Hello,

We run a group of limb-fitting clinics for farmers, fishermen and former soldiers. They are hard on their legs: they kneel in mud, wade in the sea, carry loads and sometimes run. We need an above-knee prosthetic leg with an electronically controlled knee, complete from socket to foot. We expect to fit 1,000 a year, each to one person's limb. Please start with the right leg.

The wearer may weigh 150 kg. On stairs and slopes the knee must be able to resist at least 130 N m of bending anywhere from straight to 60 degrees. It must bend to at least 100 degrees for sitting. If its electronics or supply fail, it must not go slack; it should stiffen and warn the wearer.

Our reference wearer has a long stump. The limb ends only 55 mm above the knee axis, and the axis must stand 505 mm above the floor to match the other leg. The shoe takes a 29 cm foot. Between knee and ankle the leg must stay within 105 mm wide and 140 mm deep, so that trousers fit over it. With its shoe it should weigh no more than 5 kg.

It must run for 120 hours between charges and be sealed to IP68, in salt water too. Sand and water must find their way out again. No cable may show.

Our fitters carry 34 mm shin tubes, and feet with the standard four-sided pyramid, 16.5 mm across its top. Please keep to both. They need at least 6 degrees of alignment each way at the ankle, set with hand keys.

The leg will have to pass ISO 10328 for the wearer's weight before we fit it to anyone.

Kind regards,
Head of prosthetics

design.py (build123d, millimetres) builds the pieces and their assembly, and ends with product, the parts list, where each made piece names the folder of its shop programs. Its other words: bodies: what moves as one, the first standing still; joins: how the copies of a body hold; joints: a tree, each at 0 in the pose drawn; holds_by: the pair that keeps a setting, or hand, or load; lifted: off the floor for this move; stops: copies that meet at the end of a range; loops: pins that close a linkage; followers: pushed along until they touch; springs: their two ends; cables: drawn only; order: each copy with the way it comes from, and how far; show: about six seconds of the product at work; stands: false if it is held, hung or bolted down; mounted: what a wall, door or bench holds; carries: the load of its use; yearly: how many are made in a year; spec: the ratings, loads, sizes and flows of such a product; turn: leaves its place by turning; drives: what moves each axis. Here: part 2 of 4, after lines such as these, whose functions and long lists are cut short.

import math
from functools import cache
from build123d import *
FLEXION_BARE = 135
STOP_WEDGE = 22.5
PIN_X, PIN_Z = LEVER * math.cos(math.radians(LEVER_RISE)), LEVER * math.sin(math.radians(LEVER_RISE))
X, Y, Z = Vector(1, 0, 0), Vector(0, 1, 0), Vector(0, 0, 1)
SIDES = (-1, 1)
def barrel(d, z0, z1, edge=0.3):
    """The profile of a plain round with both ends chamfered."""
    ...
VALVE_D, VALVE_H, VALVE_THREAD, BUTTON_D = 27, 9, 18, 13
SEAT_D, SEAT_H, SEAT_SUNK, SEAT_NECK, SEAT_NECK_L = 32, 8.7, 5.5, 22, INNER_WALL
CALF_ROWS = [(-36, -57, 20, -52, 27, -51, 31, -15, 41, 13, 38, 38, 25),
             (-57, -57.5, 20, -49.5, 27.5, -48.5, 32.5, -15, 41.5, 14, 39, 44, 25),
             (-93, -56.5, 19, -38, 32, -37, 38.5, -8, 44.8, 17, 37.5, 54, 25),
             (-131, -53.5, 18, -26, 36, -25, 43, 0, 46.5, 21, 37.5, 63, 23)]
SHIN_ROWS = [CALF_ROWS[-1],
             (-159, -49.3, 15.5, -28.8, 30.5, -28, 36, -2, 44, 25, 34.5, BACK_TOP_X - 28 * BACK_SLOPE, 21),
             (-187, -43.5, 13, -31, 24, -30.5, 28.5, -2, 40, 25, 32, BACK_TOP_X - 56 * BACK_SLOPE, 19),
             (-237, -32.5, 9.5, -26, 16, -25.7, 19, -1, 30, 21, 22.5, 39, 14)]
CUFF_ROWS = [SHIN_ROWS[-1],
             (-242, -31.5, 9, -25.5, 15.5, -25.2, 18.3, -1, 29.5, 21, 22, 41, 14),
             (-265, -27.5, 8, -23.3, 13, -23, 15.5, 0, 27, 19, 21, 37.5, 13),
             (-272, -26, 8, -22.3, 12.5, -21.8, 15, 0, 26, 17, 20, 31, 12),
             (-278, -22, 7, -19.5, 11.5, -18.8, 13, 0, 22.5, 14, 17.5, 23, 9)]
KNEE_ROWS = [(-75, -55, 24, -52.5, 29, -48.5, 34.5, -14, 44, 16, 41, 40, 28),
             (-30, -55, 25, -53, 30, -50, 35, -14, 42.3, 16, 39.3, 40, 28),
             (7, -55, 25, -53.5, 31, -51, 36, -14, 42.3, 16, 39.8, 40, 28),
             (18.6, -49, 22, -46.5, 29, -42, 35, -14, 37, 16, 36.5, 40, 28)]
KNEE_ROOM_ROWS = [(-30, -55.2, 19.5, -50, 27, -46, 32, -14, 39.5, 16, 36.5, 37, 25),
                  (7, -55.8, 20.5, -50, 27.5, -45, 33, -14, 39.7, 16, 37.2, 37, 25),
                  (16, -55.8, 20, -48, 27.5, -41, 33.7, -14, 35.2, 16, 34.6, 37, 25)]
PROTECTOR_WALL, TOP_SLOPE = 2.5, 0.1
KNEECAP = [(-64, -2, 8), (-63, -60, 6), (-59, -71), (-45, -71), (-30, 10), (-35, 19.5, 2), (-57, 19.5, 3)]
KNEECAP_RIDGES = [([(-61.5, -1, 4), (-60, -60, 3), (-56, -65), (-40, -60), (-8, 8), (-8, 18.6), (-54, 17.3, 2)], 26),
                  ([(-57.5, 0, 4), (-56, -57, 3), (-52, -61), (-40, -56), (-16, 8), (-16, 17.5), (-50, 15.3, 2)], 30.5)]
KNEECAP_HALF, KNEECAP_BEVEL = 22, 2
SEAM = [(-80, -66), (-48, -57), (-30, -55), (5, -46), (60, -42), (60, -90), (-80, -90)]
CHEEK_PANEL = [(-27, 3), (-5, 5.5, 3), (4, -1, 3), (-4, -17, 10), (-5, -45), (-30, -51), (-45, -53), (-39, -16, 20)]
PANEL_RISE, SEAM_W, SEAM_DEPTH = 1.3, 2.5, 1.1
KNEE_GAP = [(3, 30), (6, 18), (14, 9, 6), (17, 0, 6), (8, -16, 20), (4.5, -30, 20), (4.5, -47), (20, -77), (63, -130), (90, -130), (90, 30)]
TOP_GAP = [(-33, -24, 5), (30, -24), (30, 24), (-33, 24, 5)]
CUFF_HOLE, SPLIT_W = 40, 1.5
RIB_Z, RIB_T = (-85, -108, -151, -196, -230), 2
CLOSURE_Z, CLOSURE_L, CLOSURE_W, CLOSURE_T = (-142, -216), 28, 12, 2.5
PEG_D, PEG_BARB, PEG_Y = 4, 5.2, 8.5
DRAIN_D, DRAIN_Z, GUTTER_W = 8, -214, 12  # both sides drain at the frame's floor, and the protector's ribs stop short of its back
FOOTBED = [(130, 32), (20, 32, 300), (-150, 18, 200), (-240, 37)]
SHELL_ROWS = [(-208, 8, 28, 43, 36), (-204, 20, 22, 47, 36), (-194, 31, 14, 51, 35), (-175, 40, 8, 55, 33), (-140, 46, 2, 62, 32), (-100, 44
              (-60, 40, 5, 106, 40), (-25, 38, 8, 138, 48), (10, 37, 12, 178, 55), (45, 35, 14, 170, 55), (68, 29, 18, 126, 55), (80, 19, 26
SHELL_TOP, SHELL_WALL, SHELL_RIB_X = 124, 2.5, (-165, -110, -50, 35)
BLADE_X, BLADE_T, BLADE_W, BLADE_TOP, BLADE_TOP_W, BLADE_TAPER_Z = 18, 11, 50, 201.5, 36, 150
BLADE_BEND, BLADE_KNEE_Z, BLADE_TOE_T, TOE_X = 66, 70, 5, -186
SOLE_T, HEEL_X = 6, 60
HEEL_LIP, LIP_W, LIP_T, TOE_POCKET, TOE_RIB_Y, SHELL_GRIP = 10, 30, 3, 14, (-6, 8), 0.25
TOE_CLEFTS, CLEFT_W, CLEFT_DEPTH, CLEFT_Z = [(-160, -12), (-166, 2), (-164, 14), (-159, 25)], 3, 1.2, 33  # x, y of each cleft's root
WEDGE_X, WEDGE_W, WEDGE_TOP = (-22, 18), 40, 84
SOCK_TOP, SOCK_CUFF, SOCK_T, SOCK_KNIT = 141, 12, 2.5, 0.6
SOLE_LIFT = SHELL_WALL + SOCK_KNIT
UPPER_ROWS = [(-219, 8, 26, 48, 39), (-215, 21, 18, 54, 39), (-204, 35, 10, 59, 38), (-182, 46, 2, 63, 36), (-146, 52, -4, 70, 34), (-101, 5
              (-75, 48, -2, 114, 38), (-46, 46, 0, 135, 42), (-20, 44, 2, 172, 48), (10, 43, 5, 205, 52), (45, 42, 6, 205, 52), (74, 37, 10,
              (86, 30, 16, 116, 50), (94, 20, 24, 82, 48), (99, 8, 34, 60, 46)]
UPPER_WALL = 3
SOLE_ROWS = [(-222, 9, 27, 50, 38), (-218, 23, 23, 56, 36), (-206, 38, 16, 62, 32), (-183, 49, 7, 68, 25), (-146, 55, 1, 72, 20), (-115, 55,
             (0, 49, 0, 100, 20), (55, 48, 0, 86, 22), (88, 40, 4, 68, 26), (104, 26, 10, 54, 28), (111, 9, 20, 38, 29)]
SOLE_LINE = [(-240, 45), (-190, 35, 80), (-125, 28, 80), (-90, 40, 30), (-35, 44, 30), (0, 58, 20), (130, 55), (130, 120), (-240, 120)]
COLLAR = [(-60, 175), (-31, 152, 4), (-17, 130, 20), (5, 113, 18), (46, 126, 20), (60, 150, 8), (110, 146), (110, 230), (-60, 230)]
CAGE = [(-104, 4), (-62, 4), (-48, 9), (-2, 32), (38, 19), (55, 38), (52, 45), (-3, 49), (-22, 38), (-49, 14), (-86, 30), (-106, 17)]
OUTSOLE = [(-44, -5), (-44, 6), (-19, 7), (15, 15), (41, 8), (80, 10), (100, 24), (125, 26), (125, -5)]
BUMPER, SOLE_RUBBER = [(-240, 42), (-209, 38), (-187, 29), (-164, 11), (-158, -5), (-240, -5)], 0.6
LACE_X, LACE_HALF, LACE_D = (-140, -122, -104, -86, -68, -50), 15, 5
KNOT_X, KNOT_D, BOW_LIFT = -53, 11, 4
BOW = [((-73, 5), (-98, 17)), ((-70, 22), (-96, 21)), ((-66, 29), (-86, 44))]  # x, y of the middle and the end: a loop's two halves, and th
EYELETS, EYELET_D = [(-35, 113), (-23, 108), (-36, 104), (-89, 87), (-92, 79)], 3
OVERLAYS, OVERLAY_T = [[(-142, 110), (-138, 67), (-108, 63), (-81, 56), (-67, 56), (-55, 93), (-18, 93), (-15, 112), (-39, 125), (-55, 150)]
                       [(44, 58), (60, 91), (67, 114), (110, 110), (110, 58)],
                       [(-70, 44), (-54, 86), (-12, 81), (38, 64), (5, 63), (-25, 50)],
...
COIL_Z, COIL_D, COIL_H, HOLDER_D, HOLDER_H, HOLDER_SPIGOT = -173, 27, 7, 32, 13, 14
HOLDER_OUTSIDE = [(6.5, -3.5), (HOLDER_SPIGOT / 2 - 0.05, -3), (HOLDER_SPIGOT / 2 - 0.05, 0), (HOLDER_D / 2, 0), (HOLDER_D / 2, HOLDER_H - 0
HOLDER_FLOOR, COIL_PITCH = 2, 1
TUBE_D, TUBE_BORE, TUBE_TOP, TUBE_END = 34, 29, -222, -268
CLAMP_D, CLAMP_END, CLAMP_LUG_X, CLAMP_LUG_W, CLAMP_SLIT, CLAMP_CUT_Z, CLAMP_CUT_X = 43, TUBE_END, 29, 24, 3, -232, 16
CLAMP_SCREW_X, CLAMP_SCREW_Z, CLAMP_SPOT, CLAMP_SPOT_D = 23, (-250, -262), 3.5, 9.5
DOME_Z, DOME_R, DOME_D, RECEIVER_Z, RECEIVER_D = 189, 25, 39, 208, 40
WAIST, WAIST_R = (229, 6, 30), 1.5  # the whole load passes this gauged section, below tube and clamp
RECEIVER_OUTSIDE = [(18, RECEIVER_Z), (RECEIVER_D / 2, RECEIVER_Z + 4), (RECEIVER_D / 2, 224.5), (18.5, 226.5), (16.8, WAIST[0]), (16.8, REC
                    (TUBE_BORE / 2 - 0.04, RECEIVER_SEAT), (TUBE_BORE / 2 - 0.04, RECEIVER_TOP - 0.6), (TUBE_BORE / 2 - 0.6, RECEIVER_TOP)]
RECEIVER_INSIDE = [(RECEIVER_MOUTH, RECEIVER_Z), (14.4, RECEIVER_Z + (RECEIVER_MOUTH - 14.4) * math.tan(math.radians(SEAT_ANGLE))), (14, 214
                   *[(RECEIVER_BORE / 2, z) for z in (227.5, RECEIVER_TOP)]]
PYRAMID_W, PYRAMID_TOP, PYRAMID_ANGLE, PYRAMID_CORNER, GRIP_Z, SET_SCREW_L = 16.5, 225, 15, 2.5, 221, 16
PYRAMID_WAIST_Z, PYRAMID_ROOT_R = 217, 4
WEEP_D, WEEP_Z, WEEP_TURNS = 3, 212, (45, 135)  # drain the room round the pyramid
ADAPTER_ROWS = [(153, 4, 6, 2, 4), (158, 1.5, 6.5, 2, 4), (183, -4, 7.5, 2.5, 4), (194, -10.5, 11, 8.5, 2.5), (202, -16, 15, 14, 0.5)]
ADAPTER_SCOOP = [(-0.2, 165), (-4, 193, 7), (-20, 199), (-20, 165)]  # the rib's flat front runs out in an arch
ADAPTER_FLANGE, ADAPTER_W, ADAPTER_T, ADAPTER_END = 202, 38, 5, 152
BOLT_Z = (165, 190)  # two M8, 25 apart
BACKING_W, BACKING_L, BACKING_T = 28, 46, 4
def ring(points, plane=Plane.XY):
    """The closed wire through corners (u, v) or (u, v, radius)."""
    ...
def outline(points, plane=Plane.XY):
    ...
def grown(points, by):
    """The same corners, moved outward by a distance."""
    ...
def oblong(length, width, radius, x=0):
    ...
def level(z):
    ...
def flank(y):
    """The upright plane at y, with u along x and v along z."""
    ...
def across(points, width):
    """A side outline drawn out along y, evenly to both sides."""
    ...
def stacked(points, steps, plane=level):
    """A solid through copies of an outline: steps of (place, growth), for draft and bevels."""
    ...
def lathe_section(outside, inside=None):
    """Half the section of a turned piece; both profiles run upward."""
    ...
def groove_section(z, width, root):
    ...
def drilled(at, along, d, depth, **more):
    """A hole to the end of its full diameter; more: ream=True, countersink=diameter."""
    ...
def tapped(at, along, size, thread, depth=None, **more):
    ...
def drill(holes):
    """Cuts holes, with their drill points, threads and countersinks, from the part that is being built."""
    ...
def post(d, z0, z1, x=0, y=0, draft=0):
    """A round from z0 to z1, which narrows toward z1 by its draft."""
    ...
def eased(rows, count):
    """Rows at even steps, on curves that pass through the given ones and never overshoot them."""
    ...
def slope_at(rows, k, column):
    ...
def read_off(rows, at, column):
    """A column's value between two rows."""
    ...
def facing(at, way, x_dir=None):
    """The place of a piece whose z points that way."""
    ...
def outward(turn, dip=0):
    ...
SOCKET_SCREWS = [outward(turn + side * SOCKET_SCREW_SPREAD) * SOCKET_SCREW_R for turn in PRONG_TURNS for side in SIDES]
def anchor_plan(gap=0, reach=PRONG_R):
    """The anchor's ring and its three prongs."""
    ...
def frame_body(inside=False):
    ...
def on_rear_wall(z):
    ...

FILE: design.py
# ================================================================ protector

def protector_ring(row, by=0):
    """Flat front, a facet, a step up to the crease, a bulging side, a facet and a flat back. Rows above the axis slope down to the front."""
    left = [(x, -half) for x, half in zip(row[1::2], row[2::2])]
    spots = [Vector(x, y, row[0] + (TOP_SLOPE * x if row[0] > 0 else 0)) for x, y in grown(left + [(x, -y) for x, y in left[::-1]], by)]
    runs = [(0, 1), (1, 2), (2, 3, 4), (4, 5), (5, 6), (6, 7), (7, 8, 9), (9, 10), (10, 11), (11, 0)]
    return Wire([(Edge.make_line if len(run) == 2 else Edge.make_three_point_arc)(*(spots[k] for k in run)) for run in runs])


def creased(runs):
    """One solid from runs of sections: smooth along each run, with a crease where two runs meet."""
    lofts = [Solid.make_loft(run).faces() for run in runs]
    return Solid(Shell([Face(runs[0][0]), *(face for faces in lofts for face in faces[:-2]), Face(runs[-1][-1])])).fix()


def pairs(items):
    return [list(pair) for pair in zip(items, items[1:])]


@cache
def protector_body():
    rings = lambda rows, by=0: [protector_ring(row, by) for row in rows]
    shin = creased([rings(CALF_ROWS), rings(SHIN_ROWS), *pairs(rings(CUFF_ROWS))])
    groove = [(x, z - SEAM_W) for x, z in SEAM[:5]] + [(x, z + 1) for x, z in SEAM[4::-1]]
    shin -= across(groove, 120) - creased([rings(CALF_ROWS, -SEAM_DEPTH)])
    knee = creased([rings(KNEE_ROWS[:3]), rings(KNEE_ROWS[2:])]) - across(SEAM, 120)
    panel = creased([rings(KNEE_ROWS[:3], PANEL_RISE)]) & across(CHEEK_PANEL, 120)
    slab = lambda points, half, bevel: stacked(points, [(-half, -bevel), (bevel - half, 0), (half - bevel, 0), (half, -bevel)], flank)
    body = shin + knee + panel
    for points, half in KNEECAP_RIDGES[::-1]:
        body += slab(points, half, KNEECAP_BEVEL / 2)
    return body + slab(KNEECAP, KNEECAP_HALF, KNEECAP_BEVEL)


@cache
def protector_room():
    rings = lambda rows: [protector_ring(row, -PROTECTOR_WALL) for row in rows]
    knee = [*(protector_ring(row) for row in KNEE_ROOM_ROWS[::-1]), *rings(CALF_ROWS[1:2])]
    room = creased([*pairs(knee), rings(CALF_ROWS[1:]), rings(SHIN_ROWS), *pairs(rings(CUFF_ROWS[:-1]))])
    for z in RIB_Z:  # ribs bear on the frame
        room -= post(200, z - RIB_T / 2, z + RIB_T / 2) - frame_body() - Solid.make_box(100, GUTTER_W, 2 * RIB_T, Plane((0, -GUTTER_W / 2, z - RIB_T)))
    return room + post(CUFF_HOLE, CUFF_ROWS[-1][0] - 30, CUFF_ROWS[-3][0])


def on_protector_back(z):
    top, low = SHIN_ROWS[0], SHIN_ROWS[-1]
    return facing((read_off([top, low], z, 11), 0, z), (top[0] - low[0], 0, low[11] - top[11]), Y)


def protector_openings():
    split = [(15, CUFF_ROWS[-1][0] - 5), (80, CUFF_ROWS[-1][0] - 5), (80, -120), (15, -120)]
    return [across(KNEE_GAP, 120), Solid.extrude(outline(TOP_GAP), Z * 60), across(split, SPLIT_W),
            on_rear_wall(COIL_Z) * post(HOLDER_D + 2, 2, 30)]


def closure_holes():
    backs = [Plane(on_protector_back(z)) for z in CLOSURE_Z]
    return [drilled(back.from_local_coords((side * PEG_Y, 0, 1)), -back.z_dir, PEG_D + 0.1, 5) for back in backs for side in SIDES]


def make_protector():
    with BuildPart() as protector:
        add(protector_body())
        add(protector_room(), mode=Mode.SUBTRACT)
        for opening in protector_openings():
            add(opening, mode=Mode.SUBTRACT)
        drill(closure_holes())
    return protector.part


def make_closure():
    neck = -PROTECTOR_WALL - 0.1
    peg = [(PEG_D / 2 - 0.5, neck - 2.2), (PEG_BARB / 2, neck - 0.5), (PEG_BARB / 2, neck), (PEG_D / 2, neck), (PEG_D / 2, 0)]
    with BuildPart() as closure:
        add(stacked(oblong(CLOSURE_L, CLOSURE_W, 4), [(0, 0), (CLOSURE_T, -0.8)]))
        with Locations(*((side * PEG_Y, 0) for side in SIDES)):
            add(Solid.revolve(lathe_section(peg), 360, Axis.Z))
    return closure.part


# ================================================================ foot

def last_point(row, turn):
    """A point on a section of foot or shoe: rounded above its widest line, nearly square below."""
    x, half, bottom, top, mid = row
    c, s = math.cos(math.radians(turn)), math.sin(math.radians(turn))
    full, high = (2.5, top - mid) if s > 0 else (3.5, bottom - mid)
    reach = (abs(c) ** full + abs(s) ** full) ** (-1 / full)
    return Vector(x, half * c * reach, mid + high * abs(s) * reach)


def last_body(rows, wall=0):
    """The form of foot or shoe, or the room that a wall leaves inside it."""
    if wall:
        inward = lambda k, column: wall * min(math.hypot(1, slope_at(rows, k, column)), 2.5 if 0 < k < len(rows) - 1 else 1)
        ends = {0: wall, 1: wall / 2, len(rows) - 2: -wall / 2, len(rows) - 1: -wall}
        rows = [(x + ends.get(k, 0), half - inward(k, 1), bottom + inward(k, 2), top - inward(k, 3), mid) for k, (x, half, bottom, top, mid) in enumerate(rows)]
    section = lambda row: Edge.make_spline([last_point(row, 18 * k - 90) for k in range(20)], periodic=True, parameters=list(range(21)))
    return Solid.make_loft([Wire([section(row)]) for row in eased(rows, 32)])


def bed_line(lift, start=FOOTBED[0][0], end=FOOTBED[-1][0]):
    """The footbed from heel to toe, lifted."""
    return [(start, read_off(FOOTBED, start, 1) + lift), *((x, z + lift, r) for x, z, r in FOOTBED[1:-1] if end < x < start), (end, read_off(FOOTBED, end, 1) + lift)]


def under_bed(lift):
    return across([*bed_line(lift), (FOOTBED[-1][0], -20), (FOOTBED[0][0], -20)], 140)


@cache
def shell_body():
    toes = last_body(SHELL_ROWS, CLEFT_DEPTH)
    clefts = [Solid.extrude(outline(oblong(60, CLEFT_W, 1.4), Plane((x - 30, y, CLEFT_Z))), Z * 40) - toes for x, y in TOE_CLEFTS]
    return last_body(SHELL_ROWS) - clefts - under_bed(0) - post(300, SHELL_TOP, 250)


@cache
def shell_room():
    room, edge = last_body(SHELL_ROWS, SHELL_WALL) - under_bed(SHELL_WALL), BLADE_W / 2 + SOCK_KNIT - SHELL_GRIP
    for x in SHELL_RIB_X:  # ribs grip the sole spring's edges through the sock
        top = read_off(FOOTBED, x, 1) + SOLE_LIFT + SOLE_T + 2
        for side in SIDES:
            rib = [(side * y, z) for y, z in ((edge, 0), (60, 0), (60, top), (BLADE_W / 2 + 3, top), (edge, top - 2))]
            room -= Solid.extrude(outline(rib, Plane.YZ.offset(x)), X * SHELL_WALL)
    # The shell is stretched on: the toe goes into a pocket of ribs, and the heel snaps under a lip; both ends press
    heel, toe = HEEL_X + SOCK_KNIT - SHELL_GRIP, TOE_X - SOCK_KNIT + SHELL_GRIP
    lip = read_off(FOOTBED, HEEL_X, 1) + SOLE_LIFT + SOLE_T + SOCK_KNIT
    room -= across([(heel, 0), (heel + SHELL_WALL, 0), (heel + SHELL_WALL, lip + LIP_T), (heel - HEEL_LIP + LIP_T, lip + LIP_T), (heel - HEEL_LIP, lip + 1), (heel - HEEL_LIP, lip), (heel, lip)], LIP_W)
    roof = [(x, read_off(blade_outline()[6:8], x, 1) + SOCK_KNIT) for x in (TOE_X, TOE_X + TOE_POCKET)]
    for y in TOE_RIB_Y:
        room -= Pos(0, y) * across([(toe - 30, 0), (toe, 0), (toe, roof[0][1]), roof[1], (roof[1][0] - 30, 80), (toe - 30, 80)], SHELL_WALL)
    return room


def make_foot_shell():
    with BuildPart() as shell:
        add(shell_body())
        add(shell_room(), mode=Mode.SUBTRACT)
    return shell.part


def blade_outline():
    """Upright at the adapter, one long bend, then tapering down onto the sole spring's forefoot."""
    (ball_x, ball_z, ball_r), toe = bed_line(SOLE_LIFT + SOLE_T, end=TOE_X)[-2:]
    land_x = ball_x + 32
    land = (land_x, read_off(FOOTBED, land_x, 1) + SOLE_LIFT + SOLE_T)
    return [(BLADE_X, BLADE_TOP), (BLADE_X + BLADE_T, BLADE_TOP), (BLADE_X + BLADE_T, BLADE_KNEE_Z, BLADE_BEND + BLADE_T), land, (ball_x, ball_z, ball_r), toe,
            (TOE_X, toe[1] + BLADE_TOE_T), (ball_x + 8, ball_z + BLADE_TOE_T, 130), (BLADE_X, BLADE_KNEE_Z + 8.5, BLADE_BEND)]


def sole_outline():
    return bed_line(SOLE_LIFT, HEEL_X, TOE_X) + bed_line(SOLE_LIFT + SOLE_T, HEEL_X, TOE_X)[::-1]


def blade_holes():
    return [drilled((BLADE_X + BLADE_T, 0, z), -X, 8.5, BLADE_T + 1) for z in BOLT_Z]


def make_main_blade():
    # glass-epoxy laid up along the bend: 1470 N on the ball of the foot make 250 MPa of its 1000, and 11 degrees of bend
    with BuildPart() as blade:
        extrude(outline(blade_outline(), Plane.XZ), BLADE_W / 2, both=True)
        for side in SIDES:
            taper = [(side * BLADE_W / 2, BLADE_TAPER_Z), (side * BLADE_W / 2, BLADE_TOP), (side * BLADE_TOP_W / 2, BLADE_TOP)]
            extrude(outline(taper, Plane.YZ), 50, both=True, mode=Mode.SUBTRACT)
        drill(blade_holes())
    return blade.part


def make_sole_spring():
    # the same laminate
    with BuildPart() as spring:
        extrude(outline(sole_outline(), Plane.XZ), BLADE_W / 2, both=True)
    return spring.part


def wedge_face():
    """The room between the blade's bend and the sole spring."""
    front, rear = WEDGE_X
    gap = outline([(front, 36), (rear + 12, 38), (rear + 4, WEDGE_TOP), (rear - 10, WEDGE_TOP), (front, 62)]) - outline(blade_outline()) - outline(sole_outline())
    return gap.faces().sort_by(SortBy.AREA)[-1]


def make_heel_wedge():
    with BuildPart() as wedge:
        extrude(Plane.XZ * wedge_face(), WEDGE_W / 2, both=True)
    return wedge.part


def make_sock():
    """A knitted bag round both springs, gathered under an elastic cuff."""
    neck = SOCK_TOP - 2
    heel, toe = bed_line(SOLE_LIFT + SOLE_T, HEEL_X)[0], blade_outline()[6:8]
    bag = [(BLADE_X, neck), (BLADE_X + BLADE_T, neck), (BLADE_X + BLADE_T, 110), (HEEL_X - HEEL_LIP - 3, heel[1]), heel,
           *bed_line(SOLE_LIFT, HEEL_X, TOE_X), *toe, (BLADE_X, BLADE_KNEE_Z + 12, BLADE_BEND + 4)]
    blade = oblong(BLADE_T, BLADE_W, 0, BLADE_X + BLADE_T / 2)
    loose = oblong(BLADE_T + 13, BLADE_W, 0, BLADE_X + BLADE_T / 2 - 1)
    rows = [(blade, SOCK_TOP), (blade, SOCK_TOP - SOCK_CUFF), (loose, SOCK_TOP - SOCK_CUFF - 5), (blade, SOCK_TOP - 2.5 * SOCK_CUFF)]
    with BuildPart() as sock:
        add(across(grown(bag, SOCK_KNIT), BLADE_W + 2 * SOCK_KNIT))
        loft([outline(grown(points, SOCK_T), level(z)) for points, z in rows], ruled=True)
        add(across([(x, SOCK_TOP + 1) for x, _ in bag[:2]] + bag[2:], BLADE_W), mode=Mode.SUBTRACT)
    return sock.part


# ================================================================ shoe

def on_instep(x, y):
    row = [x, *(read_off(eased(UPPER_ROWS, 32), x, column) for column in range(1, 5))]
    return last_point(row, math.degrees(math.acos(y / row[1])))


def lace(start, middle, end, d=LACE_D):
    path = Edge.make_three_point_arc(start, middle, end)
    return Solid.sweep(Face(Wire.make_circle(d / 2, Plane(start, z_dir=path % 0))), path)


def make_shoe_upper():
    knot = on_instep(KNOT_X, 0) + Z * BOW_LIFT
    with BuildPart() as upper:
        add(last_body(UPPER_ROWS))
        for panel in OVERLAYS:
            add(last_body(UPPER_ROWS, -OVERLAY_T) & across(panel, 140))
        for side in SIDES:
            for a, b in pairs(LACE_X):
                add(lace(on_instep(a + 3, side * LACE_HALF) - Z * 3, on_instep((a + b) / 2, 0) + Z * (1.8 + 0.5 * side), on_instep(b - 3, -side * LACE_HALF) - Z * 3))
            for k, ((x, y), (end_x, end_y)) in enumerate(BOW):
                add(lace(knot + Y * side * (1 + 0.6 * k), on_instep(x, side * y) + (Z * 1.5 + Y * side) * BOW_LIFT, on_instep(end_x, side * end_y), LACE_D - 0.2 * k - 0.5))
        with Locations(knot):
            Sphere(KNOT_D / 2)
        with BuildSketch(Plane.XZ):
            with Locations(*EYELETS):
                Circle(EYELET_D / 2)
        extrude(amount=60, both=True, mode=Mode.SUBTRACT)
        add(across(COLLAR, 140), mode=Mode.SUBTRACT)
        add(last_body(UPPER_ROWS, UPPER_WALL), mode=Mode.SUBTRACT)
        add(under_bed(0), mode=Mode.SUBTRACT)
        with BuildSketch(Plane.XZ):
            for x, z, length, lean in PULL_TABS:
                with Locations((x, z)):
                    SlotOverall(length, TAB_LOOP, rotation=lean)
                    SlotOverall(length - 2 * TAB_T, TAB_LOOP - 2 * TAB_T, rotation=lean, mode=Mode.SUBTRACT)
        extrude(amount=TAB_W / 2, both=True)
    return upper.part


def make_shoe_sole():
    with BuildPart() as sole:
        add(last_body(SOLE_ROWS))
        add(last_body(SOLE_ROWS, -SOLE_RUBBER) & across(BUMPER, 140))
        add([across(SOLE_LINE, 140), across(OUTSOLE, 140)], mode=Mode.SUBTRACT)
        add(last_body(UPPER_ROWS) - under_bed(0), mode=Mode.SUBTRACT)
    return sole.part


def make_shoe_outsole():
    with BuildPart() as outsole:
        add(last_body(SOLE_ROWS))
        add(across(OUTSOLE, 140), mode=Mode.INTERSECT)
    return outsole.part


def make_shoe_cage():
    with BuildPart() as cage:
        add(last_body(SOLE_ROWS, -1.2))
        extrude(outline(CAGE, flank(-20)), 60, dir=-Y, mode=Mode.INTERSECT)
        add(last_body(SOLE_ROWS), mode=Mode.SUBTRACT)
    return cage.part


# ================================================================ socket fittings and knee head

def turned(outside, inside=None, grooves=(), holes=()):
    """A piece that is a revolved profile, with its grooves and cross holes."""
    with BuildPart() as piece:
        revolve(lathe_section(outside, inside), Axis.Z)
        for groove in grooves:
            revolve(groove_section(*groove), Axis.Z, mode=Mode.SUBTRACT)
        drill(holes)
    return piece.part


def bore(d, z0, z1):
    return [(d / 2, z0), (d / 2, z1)]


SEAT_OUTSIDE = [(SEAT_NECK / 2 - 0.5, -SEAT_NECK_L), (SEAT_NECK / 2, 0.5 - SEAT_NECK_L), (SEAT_NECK / 2, 0), (SEAT_D / 2, 0), (SEAT_D / 2, SEAT_H - 2), (SEAT_D / 2 - 2, SEAT_H)]


def make_valve_seat():
    return turned(SEAT_OUTSIDE, bore(VALVE_THREAD, -SEAT_NECK_L, SEAT_H))


def anchor_casting(stock=0):
    lug, plan = [(TOP_THREAD / 2, ANCHOR_Z), (LUG_X, ANCHOR_Z, 5), (LUG_X, ANCHOR_TOP), (TOP_THREAD / 2, ANCHOR_TOP)], anchor_plan()
    with BuildPart() as anchor:
        revolve(lathe_section(ANCHOR_OUTSIDE), Axis.Z)
        extrude(level(ANCHOR_Z) * plan, 30, dir=Z, mode=Mode.INTERSECT)
        extrude(outline(lug, Plane.XZ), LUG_W / 2, both=True)
        with Locations(*SOCKET_SCREWS):
            add(post(PILLAR_D, ANCHOR_TOP, SOCKET_FLOOR + stock))
        add(post(TOP_THREAD, ANCHOR_Z, ANCHOR_TOP), mode=Mode.SUBTRACT)
    return anchor.part

def anchor_holes():
    at = (LUG_SCREW_X, -LUG_W / 2, LUG_SCREW_Z)
    return [drilled(at, Y, 5.5, LUG_W / 2 - 0.5), tapped(at, Y, 5, LUG_W + 2), *(tapped(spot + Z * SOCKET_FLOOR, -Z, 6, 8.6, 10.2) for spot in SOCKET_SCREWS)]


def make_anchor():
    with BuildPart() as anchor:
        add(anchor_casting())
        with Locations((LUG_SCREW_X, 0, LUG_SCREW_Z)):
            Box(20, ANCHOR_SLIT, 50, mode=Mode.SUBTRACT)
        drill(anchor_holes())
    return anchor.part


def connector_holes():
    return [drilled((x, y, CONNECTOR_TOP), -Z, 5.5, CONNECTOR_TOP - HEAD_TOP + 1) for x, y in CONNECTOR_SCREWS]


def make_connector():
    with BuildPart() as connector:
        add(turned(CONNECTOR_OUTSIDE, grooves=[CONNECTOR_RELIEF], holes=connector_holes()))
        for x, y in CONNECTOR_SCREWS:
            add(post(9, CONNECTOR_SEAT, CONNECTOR_TOP, x, y), mode=Mode.SUBTRACT)
    return connector.part


def head_holes():
    return [tapped((0, 0, HEAD_TOP - PILOT_L), -Z, 5, 8, 10), *(tapped((x, y, HEAD_TOP), -Z, 5, 9.5, 11) for x, y in CONNECTOR_SCREWS)]


def make_knee_head():
    with BuildPart() as head:
        extrude(outline(HEAD, Plane.XZ), HEAD_W / 2, both=True)
        with Locations((FORK_X, 0, 0)):
            Box(30, FORK_W, 50, align=(Align.MIN, Align.CENTER, Align.CENTER), mode=Mode.SUBTRACT)
        with Locations(*((0, side * HEAD_W / 2, HEEL_STEP_Z) for side in SIDES)):
            Box(90, 2 * HEEL_STEP, 10, align=(Align.CENTER, Align.CENTER, Align.MAX), mode=Mode.SUBTRACT)
        with Locations(*(facing((0, side * HEAD_W / 2, 0), Y * side) for side in SIDES)):
            CounterSinkHole(AXLE_D / 2, AXLE_D / 2 + 0.4, counter_sink_angle=90)
        with Locations(*(facing((PIN_X, side * HEAD_W / 2, PIN_Z), Y * side) for side in SIDES)):
            CounterSinkHole(PIN_D / 2, PIN_SINK / 2, counter_sink_angle=90)
        add(post(PILOT_D, HEAD_TOP - PILOT_L, HEAD_TOP), mode=Mode.SUBTRACT)
        drill(head_holes())
    return head.part


def make_axle():
    with BuildPart() as axle:
        revolve(lathe_section(AXLE_OUTSIDE), Axis.Z)
        add(post(CUP_D, AXLE_L / 2 - CUP_L, AXLE_L / 2), mode=Mode.SUBTRACT)
        with Locations((AXLE_FLAT + 1, 0, 0)):  # the set screw sits in this flat, and so places the axle endwise too
            Box(2, AXLE_D, AXLE_FLAT_L, mode=Mode.SUBTRACT)
    return axle.part


def make_magnet_cup():
    return turned(CUP_OUTSIDE, [(0, -CUP_L), (0, -MAGNET_H), *bore(MAGNET_D + 0.1, -MAGNET_H, 0)])


def make_axle_cap():
    disc = lambda r, z, at=(0, 0): Face(Wire.make_circle(r, Plane((*at, z))))
    with BuildPart() as cap:
        loft([disc(CAP_D / 2, 0, CAP_OFF), disc(CAP_D / 2 - 0.4, 1.8, CAP_OFF), disc(11, 3.1)], ruled=True)
        add(post(18, 3.1, CAP_H, draft=40))
        add(post(CAP_DISH, CAP_H, CAP_H - DISH_DEPTH, draft=60), mode=Mode.SUBTRACT)
        add(post(CAP_PIP, CAP_H - DISH_DEPTH, CAP_H, draft=60))
        loft([disc(CAP_D / 2 - CAP_WALL, 0, CAP_OFF), disc(CAP_D / 2 - CAP_WALL - 0.3, 0.9, CAP_OFF), disc(10.8, 1.9)], ruled=True, mode=Mode.SUBTRACT)
        add(post(HALL_D + 0.1, 1.5, HALL_SEAT, draft=1), mode=Mode.SUBTRACT)
        for x, y in CAP_PEGS:  # they centre the sensor on the axle, clock it, and take a knock from the side
            add(post(CAP_PEG_D, 1.8, -CAP_PEG_L, x, y, draft=0.6))
    return cap.part


def make_rod_pin():
    return turned(ROD_PIN_OUTSIDE, holes=[tapped(Z * end * ROD_PIN_L / 2, Z * -end, 6, PIN_THREAD_L, countersink=PIN_CONE) for end in SIDES])


def make_pivot_pin():
    return turned(PIVOT_PIN_OUTSIDE, holes=[tapped(Z * end * PIVOT_PIN_L / 2, Z * -end, 8, PIN_THREAD_L, countersink=PIVOT_CONE) for end in SIDES])


def make_pivot_insert():
    return turned(PIVOT_INSERT_OUTSIDE, PIVOT_INSERT_INSIDE)


# ================================================================ stops

# The lever's heel would meet this plane of the bridge at the bare knee's full bend; the stop's wedge lies on it.
STOP_PLANE = Plane(Rot(0, FLEXION_BARE, 0) * Pos(0, 0, -HEAD_HEEL))
STOP_REACH = HEAD_HEEL * math.sqrt(2)  # on that plane, z - x
BRIDGE = [(-60, BRIDGE_TOP), (BRIDGE_REAR, BRIDGE_TOP), (BRIDGE_REAR, BRIDGE_REAR + STOP_REACH), (BRIDGE_LOW - STOP_REACH, BRIDGE_LOW, 5), (-60, BRIDGE_LOW)]


def stop_outline():
    high = lambda u: (u - HEAD_HEEL * math.tan(math.radians(STOP_WEDGE / 2))) * math.tan(math.radians(STOP_WEDGE))
    return [(STOP_FROM, 0), (STOP_TO, 0), (STOP_TO, high(STOP_TO)), (STOP_FROM, high(STOP_FROM))]


def stop_plan():
    half = [(STOP_FROM, STOP_W / 2), *STOP_CORNERS]
    return half + [(u, -y, *r) for u, y, *r in half[::-1]]


def stop_channel():
    """Faces the knee head's fork."""
    return oblong(2 * (STOP_CHANNEL_TO - STOP_FROM), EYE_W, 3.5, STOP_FROM)


def make_flexion_stop():
    # hard, so that a squat of 150 N m sinks it by 0.1 and the socket stays off the damper
    with BuildPart() as stop:
        extrude(outline(stop_outline(), Plane.XZ), STOP_W / 2, both=True)
        extrude(outline(stop_plan()), 15, dir=Z, mode=Mode.INTERSECT)
        extrude(outline(stop_channel(), level(STOP_CHANNEL_FLOOR)), 15, dir=Z, mode=Mode.SUBTRACT)
        for side in SIDES:
            add(post(6, STOP_SEAT, 15, STOP_SCREW_U, side * STOP_SCREW_Y), mode=Mode.SUBTRACT)
            add(post(3.2, 0, 15, STOP_SCREW_U, side * STOP_SCREW_Y), mode=Mode.SUBTRACT)
    return stop.part


def make_extension_pad():
    # 95 Shore A, 1 proud of the bridge: the two give 0.25 at a toe-off of 110 N m and 0.5 at 220, so the nose never lands on metal
    with BuildPart() as pad:
        extrude(outline(PAD_PLAN), PAD_T)
    return pad.part


# ================================================================ damper

def slope_x(z):
    return SLOPE_X + (BODY_TOP - z) * math.tan(math.radians(SLOPE_ANGLE))


SLOPE = Plane((slope_x(COOLER_Z), 0, COOLER_Z), x_dir=Y, z_dir=outward(0, -SLOPE_ANGLE))

# Bending: underside of the piston, flexion spool, return gallery, check valve, riser, rod side.
# Straightening: rod side, riser, extension spool, return gallery, check valve, underside. The reservoir opens on the return gallery.
# A stumble on a shut valve opens the relief valve, from the underside to the reservoir.
CROSS_DRILLINGS = [drilled((BODY_REAR, -SPOOL_Y, PORT_Z), -X, PORT_D, BODY_REAR - 6.5),
                   drilled((BODY_REAR, SPOOL_Y, PORT_Z), -X, PORT_D, BODY_REAR - RISER_X + 0.5),
                   drilled((RISER_X, BODY_HALF, PORT_Z), -Y, PORT_D, BODY_HALF),
                   drilled((SPOOL_X, BODY_HALF, RETURN_Z), -Y, PORT_D, BODY_HALF + SPOOL_Y),
                   drilled((BODY_REAR, 0, RETURN_Z), -X, PORT_D + 0.3, BODY_REAR - DROP_X)]


def body_holes():
    """The oil ways and screw holes, in the order in which they are drilled."""
    port = Vector(1, 0, -1).normalized()
    return [*(hole for at, d in ((INLET_AT, INLET_D), (RELIEF_AT, CHECK_D)) for hole in (
                drilled((*at, RESERVOIR_TOP), Z, d, CHECK_L + 0.2, ream=True), drilled((*at, RESERVOIR_TOP), Z, d - 1.5, SPRING_FLOOR - RESERVOIR_TOP + 0.5))),
            drilled((DROP_X, 0, RESERVOIR_TOP), Z, DROP_D, RETURN_Z - RESERVOIR_TOP + 0.8),
            drilled((RISER_X, 0, BODY_UNDER), Z, RISER_PLUG_D, RISER_PLUG_D, ream=True),
            drilled((RISER_X, 0, BODY_UNDER), Z, CHECK_D, CHECK_Z + CHECK_L - BODY_UNDER, ream=True),
            drilled((RISER_X, 0, CHECK_Z + CHECK_L), Z, RISER_D, RISER_TOP - CHECK_Z - CHECK_L),
            drilled(Vector(RISER_X, 0, RISER_TOP) - port * 10, port, RISER_PORT_D, 10),
            *(drilled(h["at"], h["along"], PLUG_D, PLUG_L + 0.3, ream=True) for h in CROSS_DRILLINGS), *CROSS_DRILLINGS,
            *(drilled((SPOOL_X, side * SPOOL_Y, BODY_UNDER), Z, SPOOL_D, SPOOL_TOP - BODY_UNDER, ream=True) for side in SIDES),
            *(drilled((SPOOL_X, side * SPOOL_Y, BODY_UNDER), Z, SPOOL_D + 1.4, TANG_TOP - BODY_UNDER + 0.4) for side in SIDES),
            tapped((BODY_REAR, 0, FILL_Z), -X, 3, 9, BODY_REAR - RISER_X, countersink=6.8),
            tapped((RISER_X, -BODY_HALF, BLEED_Z), Y, 3, 7, BODY_HALF),
            tapped(SLOPE.from_local_coords((0, COOLER_SCREW)), -SLOPE.z_dir, 3, 5.6, 6.4),
            tapped((SPOOL_X, 0, BODY_UNDER), Z, 2.5, 7.5), *(drilled((x, y, BODY_UNDER), Z, DOWEL_D, DOWEL_L / 2 + 0.8, ream=True) for x, y in DOWELS)]


def tang_path():
    """Three points on the arc of the tang's pocket, about the spool: at open, halfway round, and at shut."""
    return [outward(90 + turn) * (TANG_L + TANG_ROOM) for turn in (0, VALVE_RANGE / 2, VALVE_RANGE)]


def make_damper_body():
    flare = 50 * math.tan(math.radians(NECK_ANGLE))
    with BuildPart() as body:
        extrude(outline(BODY_PLAN, level(BODY_UNDER)), BODY_TOP - BODY_UNDER)
        revolve(lathe_section([(NECK_R + flare, 0), (NECK_R + flare, BODY_TOP - 50), (NECK_R, BODY_TOP)]), Axis.Z, mode=Mode.INTERSECT)
        split(bisect_by=SLOPE, keep=Keep.BOTTOM)
        add(post(STUB_D, BODY_END, BODY_UNDER))
        for d, floor, thread, mouth, way in ((THROAT_D, THROAT_END, GLAND_THREAD, BODY_TOP, -1), (RESERVOIR_D, RESERVOIR_TOP, BASE_THREAD, BODY_END, 1)):
            add(post(d, mouth, floor), mode=Mode.SUBTRACT)
            add(post(thread - FINE_PITCH, mouth, mouth + way * MOUTH_L), mode=Mode.SUBTRACT)
            add(post(d + 2 * SEAL_LEAD_IN, mouth + way * MOUTH_L, mouth + way * (MOUTH_L + 1), draft=45), mode=Mode.SUBTRACT)
            add(post(thread, mouth, mouth + way * MOUTH_THREAD_L), mode=Mode.SUBTRACT)
        add(post(BORE, THROAT_END, BORE_FLOOR), mode=Mode.SUBTRACT)
        add(post(BORE + 2 * SEAL_LEAD_IN, THROAT_END, THROAT_END - 1, draft=45), mode=Mode.SUBTRACT)
        add(post(SPRING_POCKET, SPRING_FLOOR, BORE_FLOOR), mode=Mode.SUBTRACT)
        first, middle, last = tang_path()
        with BuildSketch(*(Plane((SPOOL_X, side * SPOOL_Y, BODY_UNDER)) for side in SIDES)):
            SlotArc(Edge.make_three_point_arc(first, middle, last), TANG_W)
            for end in (first, last):
                SlotCenterPoint(end / 2, end, TANG_W)
        extrude(amount=TANG_TOP + TANG_ROOM - BODY_UNDER, mode=Mode.SUBTRACT)
        with BuildSketch(flank(BODY_HALF)):
            for start, end in FLUTES:
                SlotCenterPoint((Vector(start) + Vector(end)) / 2, end, FLUTE_W)
        extrude(amount=FLUTE_DEPTH, mode=Mode.SUBTRACT)
        drill(body_holes())
    return body.part


def make_gland():
    with BuildPart() as gland:
        add(turned(GLAND_OUTSIDE, GLAND_INSIDE, [GLAND_GROOVE, GLAND_RELIEF]))
        with Locations(*((side * (GLAND_FLATS / 2 + 3), 0, GLAND_TOP) for side in SIDES)):
            Box(6, GLAND_D, 2 * GLAND_FLAT_H, mode=Mode.SUBTRACT)
    return gland.part


GUIDE_OUTSIDE = barrel(GUIDE_D + 0.04, GLAND_END, GLAND_END + GUIDE_L)


def make_rod_guide():
    return turned(GUIDE_OUTSIDE, bore(ROD_D, GLAND_END, GLAND_END + GUIDE_L))


def make_piston_rod():
    return turned(ROD_OUTSIDE, grooves=ROD_RELIEFS)


def make_piston():
    return turned(PISTON_OUTSIDE, PISTON_INSIDE, [PISTON_GROOVE, BAND_GROOVE])


EYE = [(-EYE_NECK / 2, -EYE_SHANK), (EYE_NECK / 2, -EYE_SHANK), (EYE_R, -2, EYE_R), (EYE_R, EYE_R, EYE_R), (-EYE_R, EYE_R, EYE_R), (-EYE_R, -2, EYE_R)]
EYE_HOLES = [tapped((0, 0, -EYE_SHANK), Z, 6, 12.5, 14)]


def make_rod_eye():
    with BuildPart() as eye:
        extrude(outline(EYE, Plane.XZ), EYE_W / 2, both=True)
        with Locations(facing((0, -EYE_W / 2, 0), -Y)):
            CounterSinkHole(BUSH_D / 2, BUSH_D / 2 + 0.4, counter_sink_angle=90)
        drill(EYE_HOLES)
    return eye.part


def make_reservoir_piston():
    return turned(FLOAT_OUTSIDE, FLOAT_INSIDE, [FLOAT_GROOVE])


def make_damper_base():
    with BuildPart() as base:
        add(turned(BASE_OUTSIDE, BASE_INSIDE, [BASE_RELIEF]))
        with Locations(*((0, side * (EYE_W / 2 + 5), BASE_NECK - 15) for side in SIDES)):
            Box(30, 10, 30, mode=Mode.SUBTRACT)
        with Locations(facing((0, -EYE_W / 2, 0), -Y)):
            CounterSinkHole(PIVOT_BUSH_D / 2, PIVOT_BUSH_D / 2 + 0.4, counter_sink_angle=90)
    return base.part


SPOOL_BORE = drilled((0, 0, SPOOL_TOP), -Z, PORT_D, SPOOL_TOP - RETURN_Z + 1)
SPOOL_PORTS = [drilled((-SPOOL_D / 2, 0, PORT_Z), X, 2.8, SPOOL_D + 1), drilled((0, -SPOOL_D / 2, RETURN_Z), Y, 2.3, SPOOL_D + 1)]


def tang_plan():
    with BuildSketch() as plan:
        Circle(SPOOL_D / 2 + 0.2)
        SlotCenterPoint((0, TANG_L / 2), (0, TANG_L), TANG_W)
    return plan.sketch.face()


def make_valve_spool():
    """Two grooves and a ring lead the port's pressure round to the far side, so that the oil doesn't press the spool on its bore."""
    near, far = SPOOL_SLOT  # the slot takes the motor's D shaft
    (ring_z, ring_w, root), tang = BALANCE_GROOVE, tang_plan()
    with BuildPart() as spool:
        add(turned(SPOOL_OUTSIDE, grooves=[SPOOL_GROOVE, SPOOL_WAIST, BALANCE_GROOVE], holes=[SPOOL_BORE, *SPOOL_PORTS]))
        for side in SIDES:
            with BuildSketch(flank(side * root / 2)):
                SlotCenterPoint((0, (ring_z + ring_w / 2 + BALANCE_TOP) / 2), (0, BALANCE_TOP), BALANCE_W)
            extrude(amount=2, dir=Y * side, mode=Mode.SUBTRACT)
        with Locations(Rot(0, 0, NOTCH_TURN) * Pos(SPOOL_D / 2, 0, PORT_Z)):
            Box(2 * NOTCH_DEPTH, SPOOL_D, NOTCH_W, mode=Mode.SUBTRACT)
        extrude(level(SPOOL_END) * tang, TANG_TOP - SPOOL_END, dir=Z)
        with Locations((0, (near + far) / 2, SPOOL_SLOT_TOP - 5)):
            Box(10, far - near, 10, mode=Mode.SUBTRACT)
    return spool.part


MOTOR_SCREW_AT = [(SPOOL_X + i * MOTOR_SCREWS / 2, side * SPOOL_Y) for side in SIDES for i in SIDES]
SPIGOT_PLAN, COVER_GROOVE_ROOT = (grown(PLATE_PLAN, -COVER_WALL - by) for by in (SPIGOT_PLAY, COVER_GLAND))


def dowel_slot():
    with BuildSketch() as slot:
        with Locations(DOWELS[1]):
            SlotOverall(DOWEL_SLOT_L, DOWEL_SLOT_W, rotation=90)
    return slot.sketch.face()


def make_motor_plate():
    """Two dowels, in a hole and a slot, and the motors' reamed seats line the shafts up with the spools; the cover slides over its spigot."""
    slot = dowel_slot()
    with BuildPart() as plate:
        extrude(outline(PLATE_PLAN, level(SPIGOT_L)), PLATE_T - SPIGOT_L)
        extrude(outline(SPIGOT_PLAN), SPIGOT_L)
        extrude(level(COVER_GROOVE_Z) * (outline(PLATE_PLAN) - outline(COVER_GROOVE_ROOT)), COVER_GROOVE_W, dir=Z, mode=Mode.SUBTRACT)
        with Locations(*((SPOOL_X, side * SPOOL_Y, PLATE_T) for side in SIDES)):
            Hole(MOTOR_BOSS / 2)
        with Locations((*DOWELS[0], PLATE_T)):
            Hole(DOWEL_D / 2)
        extrude(slot, PLATE_T, dir=Z, mode=Mode.SUBTRACT)
        with Locations(*((x, y, PLATE_T) for x, y in MOTOR_SCREW_AT)):
            CounterBoreHole(0.9, 1.65, PLATE_T - MOTOR_SCREW_SEAT)
        with Locations(facing((SPOOL_X, 0, 0), -Z)):
            CounterBoreHole(1.35, 2.35, SPACER_SEAT)
    return plate.part


def cover_holes():
    return [post(d, COVER_END, COVER_END + COVER_WALL, SPOOL_X, y) for y, d in ((-SPOOL_Y, GROMMET_HOLE), (0, 2.7), (SPOOL_Y, GROMMET_HOLE))]


def make_motor_cover():
    with BuildPart() as cover:
        add(stacked(PLATE_PLAN, [(COVER_TOP, 0), (COVER_END, -0.45)]))
        fillet(cover.faces().sort_by(Axis.Z)[0].edges(), INSIDE_R + COVER_WALL)
        add(stacked(PLATE_PLAN, [(COVER_TOP, 0.45 - COVER_WALL), (COVER_TOP - 1, -COVER_WALL), (COVER_END + COVER_WALL, -COVER_WALL - 0.43)]), mode=Mode.SUBTRACT)
        fillet(cover.faces(Select.LAST).sort_by(Axis.Z)[0].edges(), INSIDE_R)
        add(cover_holes(), mode=Mode.SUBTRACT)
    return cover.part


def make_cooling_plate():
    with BuildPart() as plate:
        extrude(outline(oblong(COOLER_W, COOLER_L, COOLER_R)), COOLER_T)
        with BuildSketch(level(COOLER_T)):
            for x, start, end in FIN_SLOTS:
                SlotCenterPoint((x, (start + end) / 2), (x, end), FIN_W)
        extrude(amount=-FIN_DEPTH, mode=Mode.SUBTRACT)
        with Locations((0, COOLER_SCREW, COOLER_T)):
            CounterBoreHole(1.7, 3.25, COOLER_T - COOLER_SEAT)
    return plate.part


def side_cover_notch():
    notch = [(PROBE_X - 1.7, 0), (PROBE_X + 1.7, 0), (PROBE_X + 1.5, 3), (PROBE_X - 1.5, 3)]
    return Solid.extrude(outline(notch, flank(SIDE_COVER[0][1] - 2)), Y * 5)


def make_side_cover():
    """Shields the oil temperature probe and its lead."""
    with BuildPart() as cover:
        add(stacked(SIDE_COVER, [(0, 0), (SIDE_COVER_H - 1, -0.2), (SIDE_COVER_H, -1)]))
        add(stacked(SIDE_COVER, [(0, -SIDE_COVER_WALL), (SIDE_COVER_H - SIDE_COVER_WALL, -SIDE_COVER_WALL - 0.3)]), mode=Mode.SUBTRACT)
        extrude(outline(SIDE_COVER_DIP, Plane.YZ), BODY_REAR, dir=X, mode=Mode.SUBTRACT)
        add(side_cover_notch(), mode=Mode.SUBTRACT)
    return cover.part


def coil_spring(sizes):
    return turned(bore(sizes["outer"], 0, sizes["fitted_length"]), bore(sizes["outer"] - 2 * sizes["wire"], 0, sizes["fitted_length"]))


def make_assist_spring():
    return coil_spring(ASSIST_SPRING)


def make_reservoir_spring():
    return coil_spring(RESERVOIR_SPRING)


# ================================================================ electronics

BOX_PLAN = oblong(BOX_W, BOX_L, BOX_R)


def box_body(wall=0):
    """The box's outside, or the room that a wall leaves in it: a floor between two bevels, rounded everywhere under the rim."""
    radius, half = INSIDE_R + BOX_WALL - wall, BOX_W / 2 - BOX_BEVEL
    trough = [(-half - 2 * BOX_H, 2 * BOX_H), (-half, 0, BEVEL_R), (half, 0, BEVEL_R), (half + 2 * BOX_H, 2 * BOX_H)]
    with BuildPart() as body:
        add(stacked(BOX_PLAN, [(-1, -0.3 - wall), (BOX_H, -wall)]))
        extrude(outline(grown(trough, -wall), flank(-BOX_L)), 2 * BOX_L, dir=Y, mode=Mode.INTERSECT)
        fillet(body.edges(Select.NEW), radius)
    return body.part


def make_electronics_box():
    outside, room = box_body(), box_body(BOX_WALL)
    with BuildPart() as box:
        add(outside)
        add(room, mode=Mode.SUBTRACT)
        for x, y in BOARD_SCREWS:
            add(post(4.6, BOX_WALL - 0.2, BOARD_Z, x, y, draft=1))
            fillet(box.edges(Select.NEW), ROOT_R)
            add(post(1.75, BOARD_Z, BOX_WALL - 0.1, x, y, draft=0.6), mode=Mode.SUBTRACT)
        for y in BOX_SCREW_Y:
            add(post(7.6, 1, 5.8, 0, y, draft=1))
            fillet(box.edges(Select.NEW), ROOT_R)
            add(post(4, 0, 4.7, 0, y, draft=0.6), mode=Mode.SUBTRACT)
    return box.part


def make_box_lid():
    with BuildPart() as lid:
        add(stacked(BOX_PLAN, [(-LID_RIM, -BOX_WALL - 0.25), (0, -BOX_WALL - 0.15)]))
        add(stacked(BOX_PLAN, [(-LID_RIM, -BOX_WALL - 1.25), (0, -BOX_WALL - 1.35)]), mode=Mode.SUBTRACT)
        add(stacked(BOX_PLAN, [(0, 0), (BOX_WALL, -0.2)]))
        with Locations(*((x, y, BOX_WALL) for x, y in GROMMETS.values())):
            Hole(GROMMET_HOLE / 2, BOX_WALL)
        for x, y in BOARD_SCREWS:  # the posts clamp the board and set the gasket's squeeze
            add(post(5.2, 0, BOARD_Z + BOARD_T - LID_Z, x, y, draft=0.6))
            add(post(2.6, BOARD_Z + BOARD_T - LID_Z, 0, x, y, draft=0.6), mode=Mode.SUBTRACT)
            add(post(2.4, 0, BOX_WALL, x, y), mode=Mode.SUBTRACT)
    return lid.part


def make_lid_gasket():
    """Closed-cell foam, drawn at its free thickness."""
    with BuildPart() as gasket:
        extrude(outline(BOX_PLAN), GASKET_T)
        extrude(outline(grown(BOX_PLAN, -BOX_WALL)), GASKET_T, mode=Mode.SUBTRACT)
    return gasket.part


def make_control_board():
    with BuildPart() as board:
        extrude(outline(oblong(BOARD_W, BOARD_L, BOARD_R)), BOARD_T)
        with Locations(*BOARD_SCREWS):
            Hole(BOARD_HOLE / 2)
    return board.part


def make_cell_clip():
    """A C that the cell snaps into, with a wall that stops its end; its foot lies on y = 0 and the cell runs along z."""
    centre = CLIP_BASE + CELL_D / 2
    mouth = [(CLIP_MOUTH / 2, centre), (CLIP_MOUTH / 2, centre + 4.2), (CLIP_MOUTH / 2 + 0.6, centre + 5.2), (15, centre + 5.2), (15, 30)]
    with BuildPart() as clip:
        add(post(CELL_D + 2 * CLIP_WALL + 0.2, 0, CLIP_W, 0, centre, draft=0.6))
        add(stacked([(-7, 0), (7, 0), (7, 4), (-7, 4)], [(0, 0), (CLIP_W, -0.1)]))
        add(post(CELL_D, 0, CLIP_W, 0, centre, draft=-0.6), mode=Mode.SUBTRACT)
        add(stacked(mouth + [(-x, y) for x, y in mouth[::-1]], [(0, 0), (CLIP_W, 0.1)]), mode=Mode.SUBTRACT)
        add(stacked([(-7, 0), (7, 0), (7, centre), (-7, centre)], [(0, 0), (-CLIP_WALL, -0.1)]))
    return clip.part


def make_plug_rack():
    """An elastic comb, 60 Shore D, that four cable sockets snap into; its back lies on y = 0 and they run along z."""
    half, centre = (len(RACK_SLOTS) * RACK_PITCH + RACK_PITCH - COUPLER_D) / 2, RACK_BASE + COUPLER_D / 2
    mouth = [(RACK_MOUTH / 2, centre), (RACK_MOUTH / 2, RACK_H - 0.6), (RACK_MOUTH / 2 + 0.9, RACK_H + 1)]
    with BuildPart() as rack:
        add(stacked([(-half, 0), (half, 0), (half, RACK_H), (-half, RACK_H)], [(0, 0), (RACK_W, -0.06)]))
        with Locations(*((x, 0) for x in RACK_SLOTS)):
            add(post(COUPLER_D, 0, RACK_W, 0, centre, draft=-0.6), mode=Mode.SUBTRACT)
            add(stacked(mouth + [(-x, y) for x, y in mouth[::-1]], [(0, 0), (RACK_W, 0.06)]), mode=Mode.SUBTRACT)
    return rack.part


HOLDER_INSIDE = [*bore(LEAD_HOLE_D, HOLDER_OUTSIDE[0][1], HOLDER_FLOOR), *bore(COIL_D - COIL_PITCH, HOLDER_FLOOR, HOLDER_FLOOR + 2), *bore(COIL_D, HOLDER_FLOOR + 2, HOLDER_H)]


def make_coil_holder():
    return turned(HOLDER_OUTSIDE, HOLDER_INSIDE)


# ================================================================ tube and ankle

def clamp_plan():
    with BuildSketch() as plan:
        Circle(CLAMP_D / 2)
        add(outline(oblong(CLAMP_LUG_X, CLAMP_LUG_W, 2, CLAMP_LUG_X / 2)))
        fillet(plan.vertices().filter_by(lambda v: abs(math.hypot(v.X, v.Y) - CLAMP_D / 2) < 0.01), 5.5)
    return plan.sketch.face()


def clamp_holes():
    spots = [(CLAMP_SCREW_X, -CLAMP_LUG_W / 2, z) for z in CLAMP_SCREW_Z]
    return [h for at in spots for h in (drilled(at, Y, 5.5, CLAMP_LUG_W / 2 - 0.5), tapped(at, Y, 5, CLAMP_LUG_W + 3))]


TUBE_OUTSIDE = barrel(TUBE_D - 0.04, TUBE_END, TUBE_TOP, 0.5)


def make_shin_tube():
    return turned(TUBE_OUTSIDE, bore(TUBE_BORE, TUBE_END, TUBE_TOP))

def grip_places():
    """Where the four set screws' tips bear on the pyramid; z points out of its faces."""
    half = PYRAMID_W / 2 - (PYRAMID_TOP - GRIP_Z) * math.tan(math.radians(PYRAMID_ANGLE))
    return [Plane(outward(turn) * half + Z * GRIP_Z, z_dir=outward(turn, PYRAMID_ANGLE)) for turn in range(0, 360, 90)]


def receiver_holes():
    return [*(tapped(grip.origin + grip.z_dir * 14.5, -grip.z_dir, 8, 12.5, 14.5) for grip in grip_places()),
            *(drilled(outward(turn) * RECEIVER_D / 2 + Z * WEEP_Z, -outward(turn), WEEP_D, 7) for turn in WEEP_TURNS)]


def make_receiver():
    z, width, root = WAIST
    with BuildPart() as receiver:
        add(turned(RECEIVER_OUTSIDE, RECEIVER_INSIDE, holes=receiver_holes()))
        revolve(outline([(root / 2, z, WAIST_R), (root, z), (root, z + width), (root / 2, z + width, WAIST_R)], Plane.XZ), Axis.Z, mode=Mode.SUBTRACT)
    return receiver.part


def pyramid_sections():
    """Three runs: a straight foot sunk in the dome, the radius that leads out of it, and the undercut faces that the set screws bear on."""
    lean = math.radians(PYRAMID_ANGLE)
    waist = PYRAMID_W / 2 - (PYRAMID_TOP - PYRAMID_WAIST_Z) * math.tan(lean)
    square = lambda half, z: ring(oblong(2 * half, 2 * half, PYRAMID_CORNER + half - waist), level(z))
    root = [square(waist + PYRAMID_ROOT_R * (math.cos(lean) - math.cos(t)), PYRAMID_WAIST_Z - PYRAMID_ROOT_R * (math.sin(lean) + math.sin(t)))
            for t in (math.radians(turn) for turn in (85, 65, 45, 25, 5, -PYRAMID_ANGLE))]
    return [[root[0].moved(Pos(0, 0, -5)), root[0]], root, [root[-1], square(PYRAMID_W / 2, PYRAMID_TOP)]]


def rib_section(z, front, half, radius, blend):
    face, toe = BLADE_X - ADAPTER_T, half + 1.5 + 1.4 * blend
    left = [(front, -half, radius), (face - blend / 5, -half - 1.5, blend), (face + blend / 10, -toe), (BLADE_X - 1, -toe)]
    return outline(left + [(x, -y, *r) for x, y, *r in left[::-1]], level(z))


def adapter_casting():
    """The standard prosthetic pyramid on its dome, a flared rib, and the plate that lies on the blade."""
    plate = [(-ADAPTER_W / 2, ADAPTER_END, 4), (ADAPTER_W / 2, ADAPTER_END, 4), (ADAPTER_W / 2 - 1, ADAPTER_FLANGE - 3, 5), (1 - ADAPTER_W / 2, ADAPTER_FLANGE - 3, 5)]
    with BuildPart() as adapter:
        with Locations((0, 0, DOME_Z)):
            Sphere(DOME_R)
        add(post(DOME_D, ADAPTER_FLANGE, PYRAMID_TOP), mode=Mode.INTERSECT)
        add(creased(pyramid_sections()))
        loft([rib_section(*row) for row in eased(ADAPTER_ROWS, 9)])
        add(across(ADAPTER_SCOOP, ADAPTER_W), mode=Mode.SUBTRACT)
        extrude(outline(plate, Plane.YZ.offset(BLADE_X)), ADAPTER_T, dir=-X)
    return adapter.part


ADAPTER_HOLES = [tapped((BLADE_X, 0, z), -X, 8, 11.3, 13.2) for z in BOLT_Z]


def make_foot_adapter():
    with BuildPart() as adapter:
        add(adapter_casting())
        drill(ADAPTER_HOLES)
    return adapter.part


def make_backing_plate():
    with BuildPart() as plate:
        extrude(outline(oblong(BACKING_W, BACKING_L, 5)), BACKING_T)
        with GridLocations(0, BOLT_Z[1] - BOLT_Z[0], 1, 2):
            Hole(4.25)
    return plate.part


# ================================================================ bought parts

CAP_HEADS = {1.6: (3, 1.5), 2.5: (4.5, 2), 3: (5.5, 2.5), 5: (8.5, 4)}  # head diameter, key


def screw(profile, key=0, depth=0):
    with BuildPart() as piece:
        revolve(lathe_section(profile), Axis.Z)
        with BuildSketch(level(profile[-1][1])):
            RegularPolygon(key / 2, 6, major_radius=False)
        extrude(amount=-depth, mode=Mode.SUBTRACT)
    return piece.part


def shank(d, length, top=0):
    tip = min(0.12 * d, 0.6)
    return [(d / 2 - tip, -length), (d / 2, tip - length), (d / 2, top)]


def cap_screw(d, length):
    return screw(shank(d, length) + bore(CAP_HEADS[d][0], 0, d), CAP_HEADS[d][1], 0.55 * d)


def countersunk_screw(d, length):
    return screw([*shank(d, length, -0.62 * d), (1.12 * d, 0)], {3: 2, 4: 2.5, 5: 3, 6: 4, 8: 5}[d], 0.44 * d)


def set_screw(d, length):
    return screw(shank(d, length), d / 2, 0.39 * min(length, 12))


def make_button_screw():
    return screw([*shank(3, 6), (2.85, 0), (2.85, 0.25), (2.5, 0.8), (1.3, 1.65)], 2, 1)


def make_board_screw():
    return screw([(0.2, -19), (1.1, -17.24), (1.1, 0), (2.1, 0), (2.1, 1.06), (1.4, 1.83)], 1.5, 1)


def make_foot_bolt():
    with BuildPart() as bolt:
        with BuildSketch():
            RegularPolygon(6.5, 6, major_radius=False)
        extrude(amount=5.3)
        revolve(lathe_section(barrel(15.1, 0, 5.3, 0.9)), Axis.Z, mode=Mode.INTERSECT)
        revolve(lathe_section(shank(8, 25)), Axis.Z)
    return bolt.part


def make_piston_nut():
    with BuildPart() as nut:
        with BuildSketch():
            RegularPolygon(5, 6, major_radius=False)
        extrude(amount=3)
        revolve(lathe_section(barrel(11.6, 0, 3, 0.8), bore(6, 0, 3)), Axis.Z, mode=Mode.INTERSECT)
    return nut.part


def make_cover_spacer():
    with BuildPart() as spacer:
        with BuildSketch():
            RegularPolygon(2, 6, major_radius=False)
        extrude(amount=SPACER_L)
        revolve(lathe_section(shank(2.5, 6)), Axis.Z)
        add(post(2.5, SPACER_L - 7, SPACER_L), mode=Mode.SUBTRACT)
    return spacer.part


def sleeve(inside, outside, length):
    return turned(bore(outside, 0, length), bore(inside, 0, length))


def slug(d, length):
    return turned(barrel(d, 0, length, min(0.3, length / 5)))


def o_ring(inside, cord):
    with BuildPart() as seal:
        Torus((inside + cord) / 2, cord / 2)
    return seal.part


def make_cover_seal():
    """An O-ring as it lies round the motor plate's spigot."""
    path = ring(grown(COVER_GROOVE_ROOT, COVER_CORD / 2))
    with BuildPart() as seal:
        sweep(Face(Wire.make_circle(COVER_CORD / 2, Plane(path @ 0, z_dir=path % 0))), path)
    return seal.part


def make_needle_bearing():
    with BuildPart() as bearing:
        revolve(lathe_section(barrel(BEARING_D, 0, BEARING_L), [*bore(12.6, 0, 0.5), *bore(14.96, 0.5, BEARING_L - 0.5), *bore(12.6, BEARING_L - 0.5, BEARING_L)]), Axis.Z)
        with Locations((0, 0, BEARING_L / 2)), PolarLocations(AXLE_D / 2 + 0.77, NEEDLES):
            Cylinder(0.76, BEARING_L - 2.2)
    return bearing.part


def make_axle_seal():
    """A steel-cased ring whose lip points out, toward the knee head."""
    return turned(barrel(BEARING_D, 0, AXLE_SEAL_L), [(AXLE_D / 2 + 0.3, 0), (AXLE_D / 2 - 0.04, 0.6), (AXLE_D / 2 + 0.6, AXLE_SEAL_L)])


def make_rod_seal():
    return turned([(6.8, 0), (6.85, 1.6), (7, 3.3), (6.6, 4), (6.1, 4), (5.5, 2.2)], [(4.2, 0), (4.15, 1.6), (3.98, 3.3), (4.4, 4), (4.9, 4)])


def make_backup_ring():
    with BuildPart() as backup:
        add(sleeve(GLAND_GROOVE[2], THROAT_D, BACKUP_W))
        with Locations((THROAT_D / 2, 0, BACKUP_W / 2)):  # its scarf cut, which the pressure shuts
            Box(8, 0.2, 12, rotation=(60, 0, 0), mode=Mode.SUBTRACT)
    return backup.part


def make_guide_band():
    with BuildPart() as band:
        add(sleeve(BAND_GROOVE[2], BORE - 0.04, BAND_GROOVE[1] - 0.2))
        with Locations((BORE / 2, 0, 0)):  # its scarf cut
            Box(8, 1, 12, rotation=(45, 0, 0), mode=Mode.SUBTRACT)
    return band.part
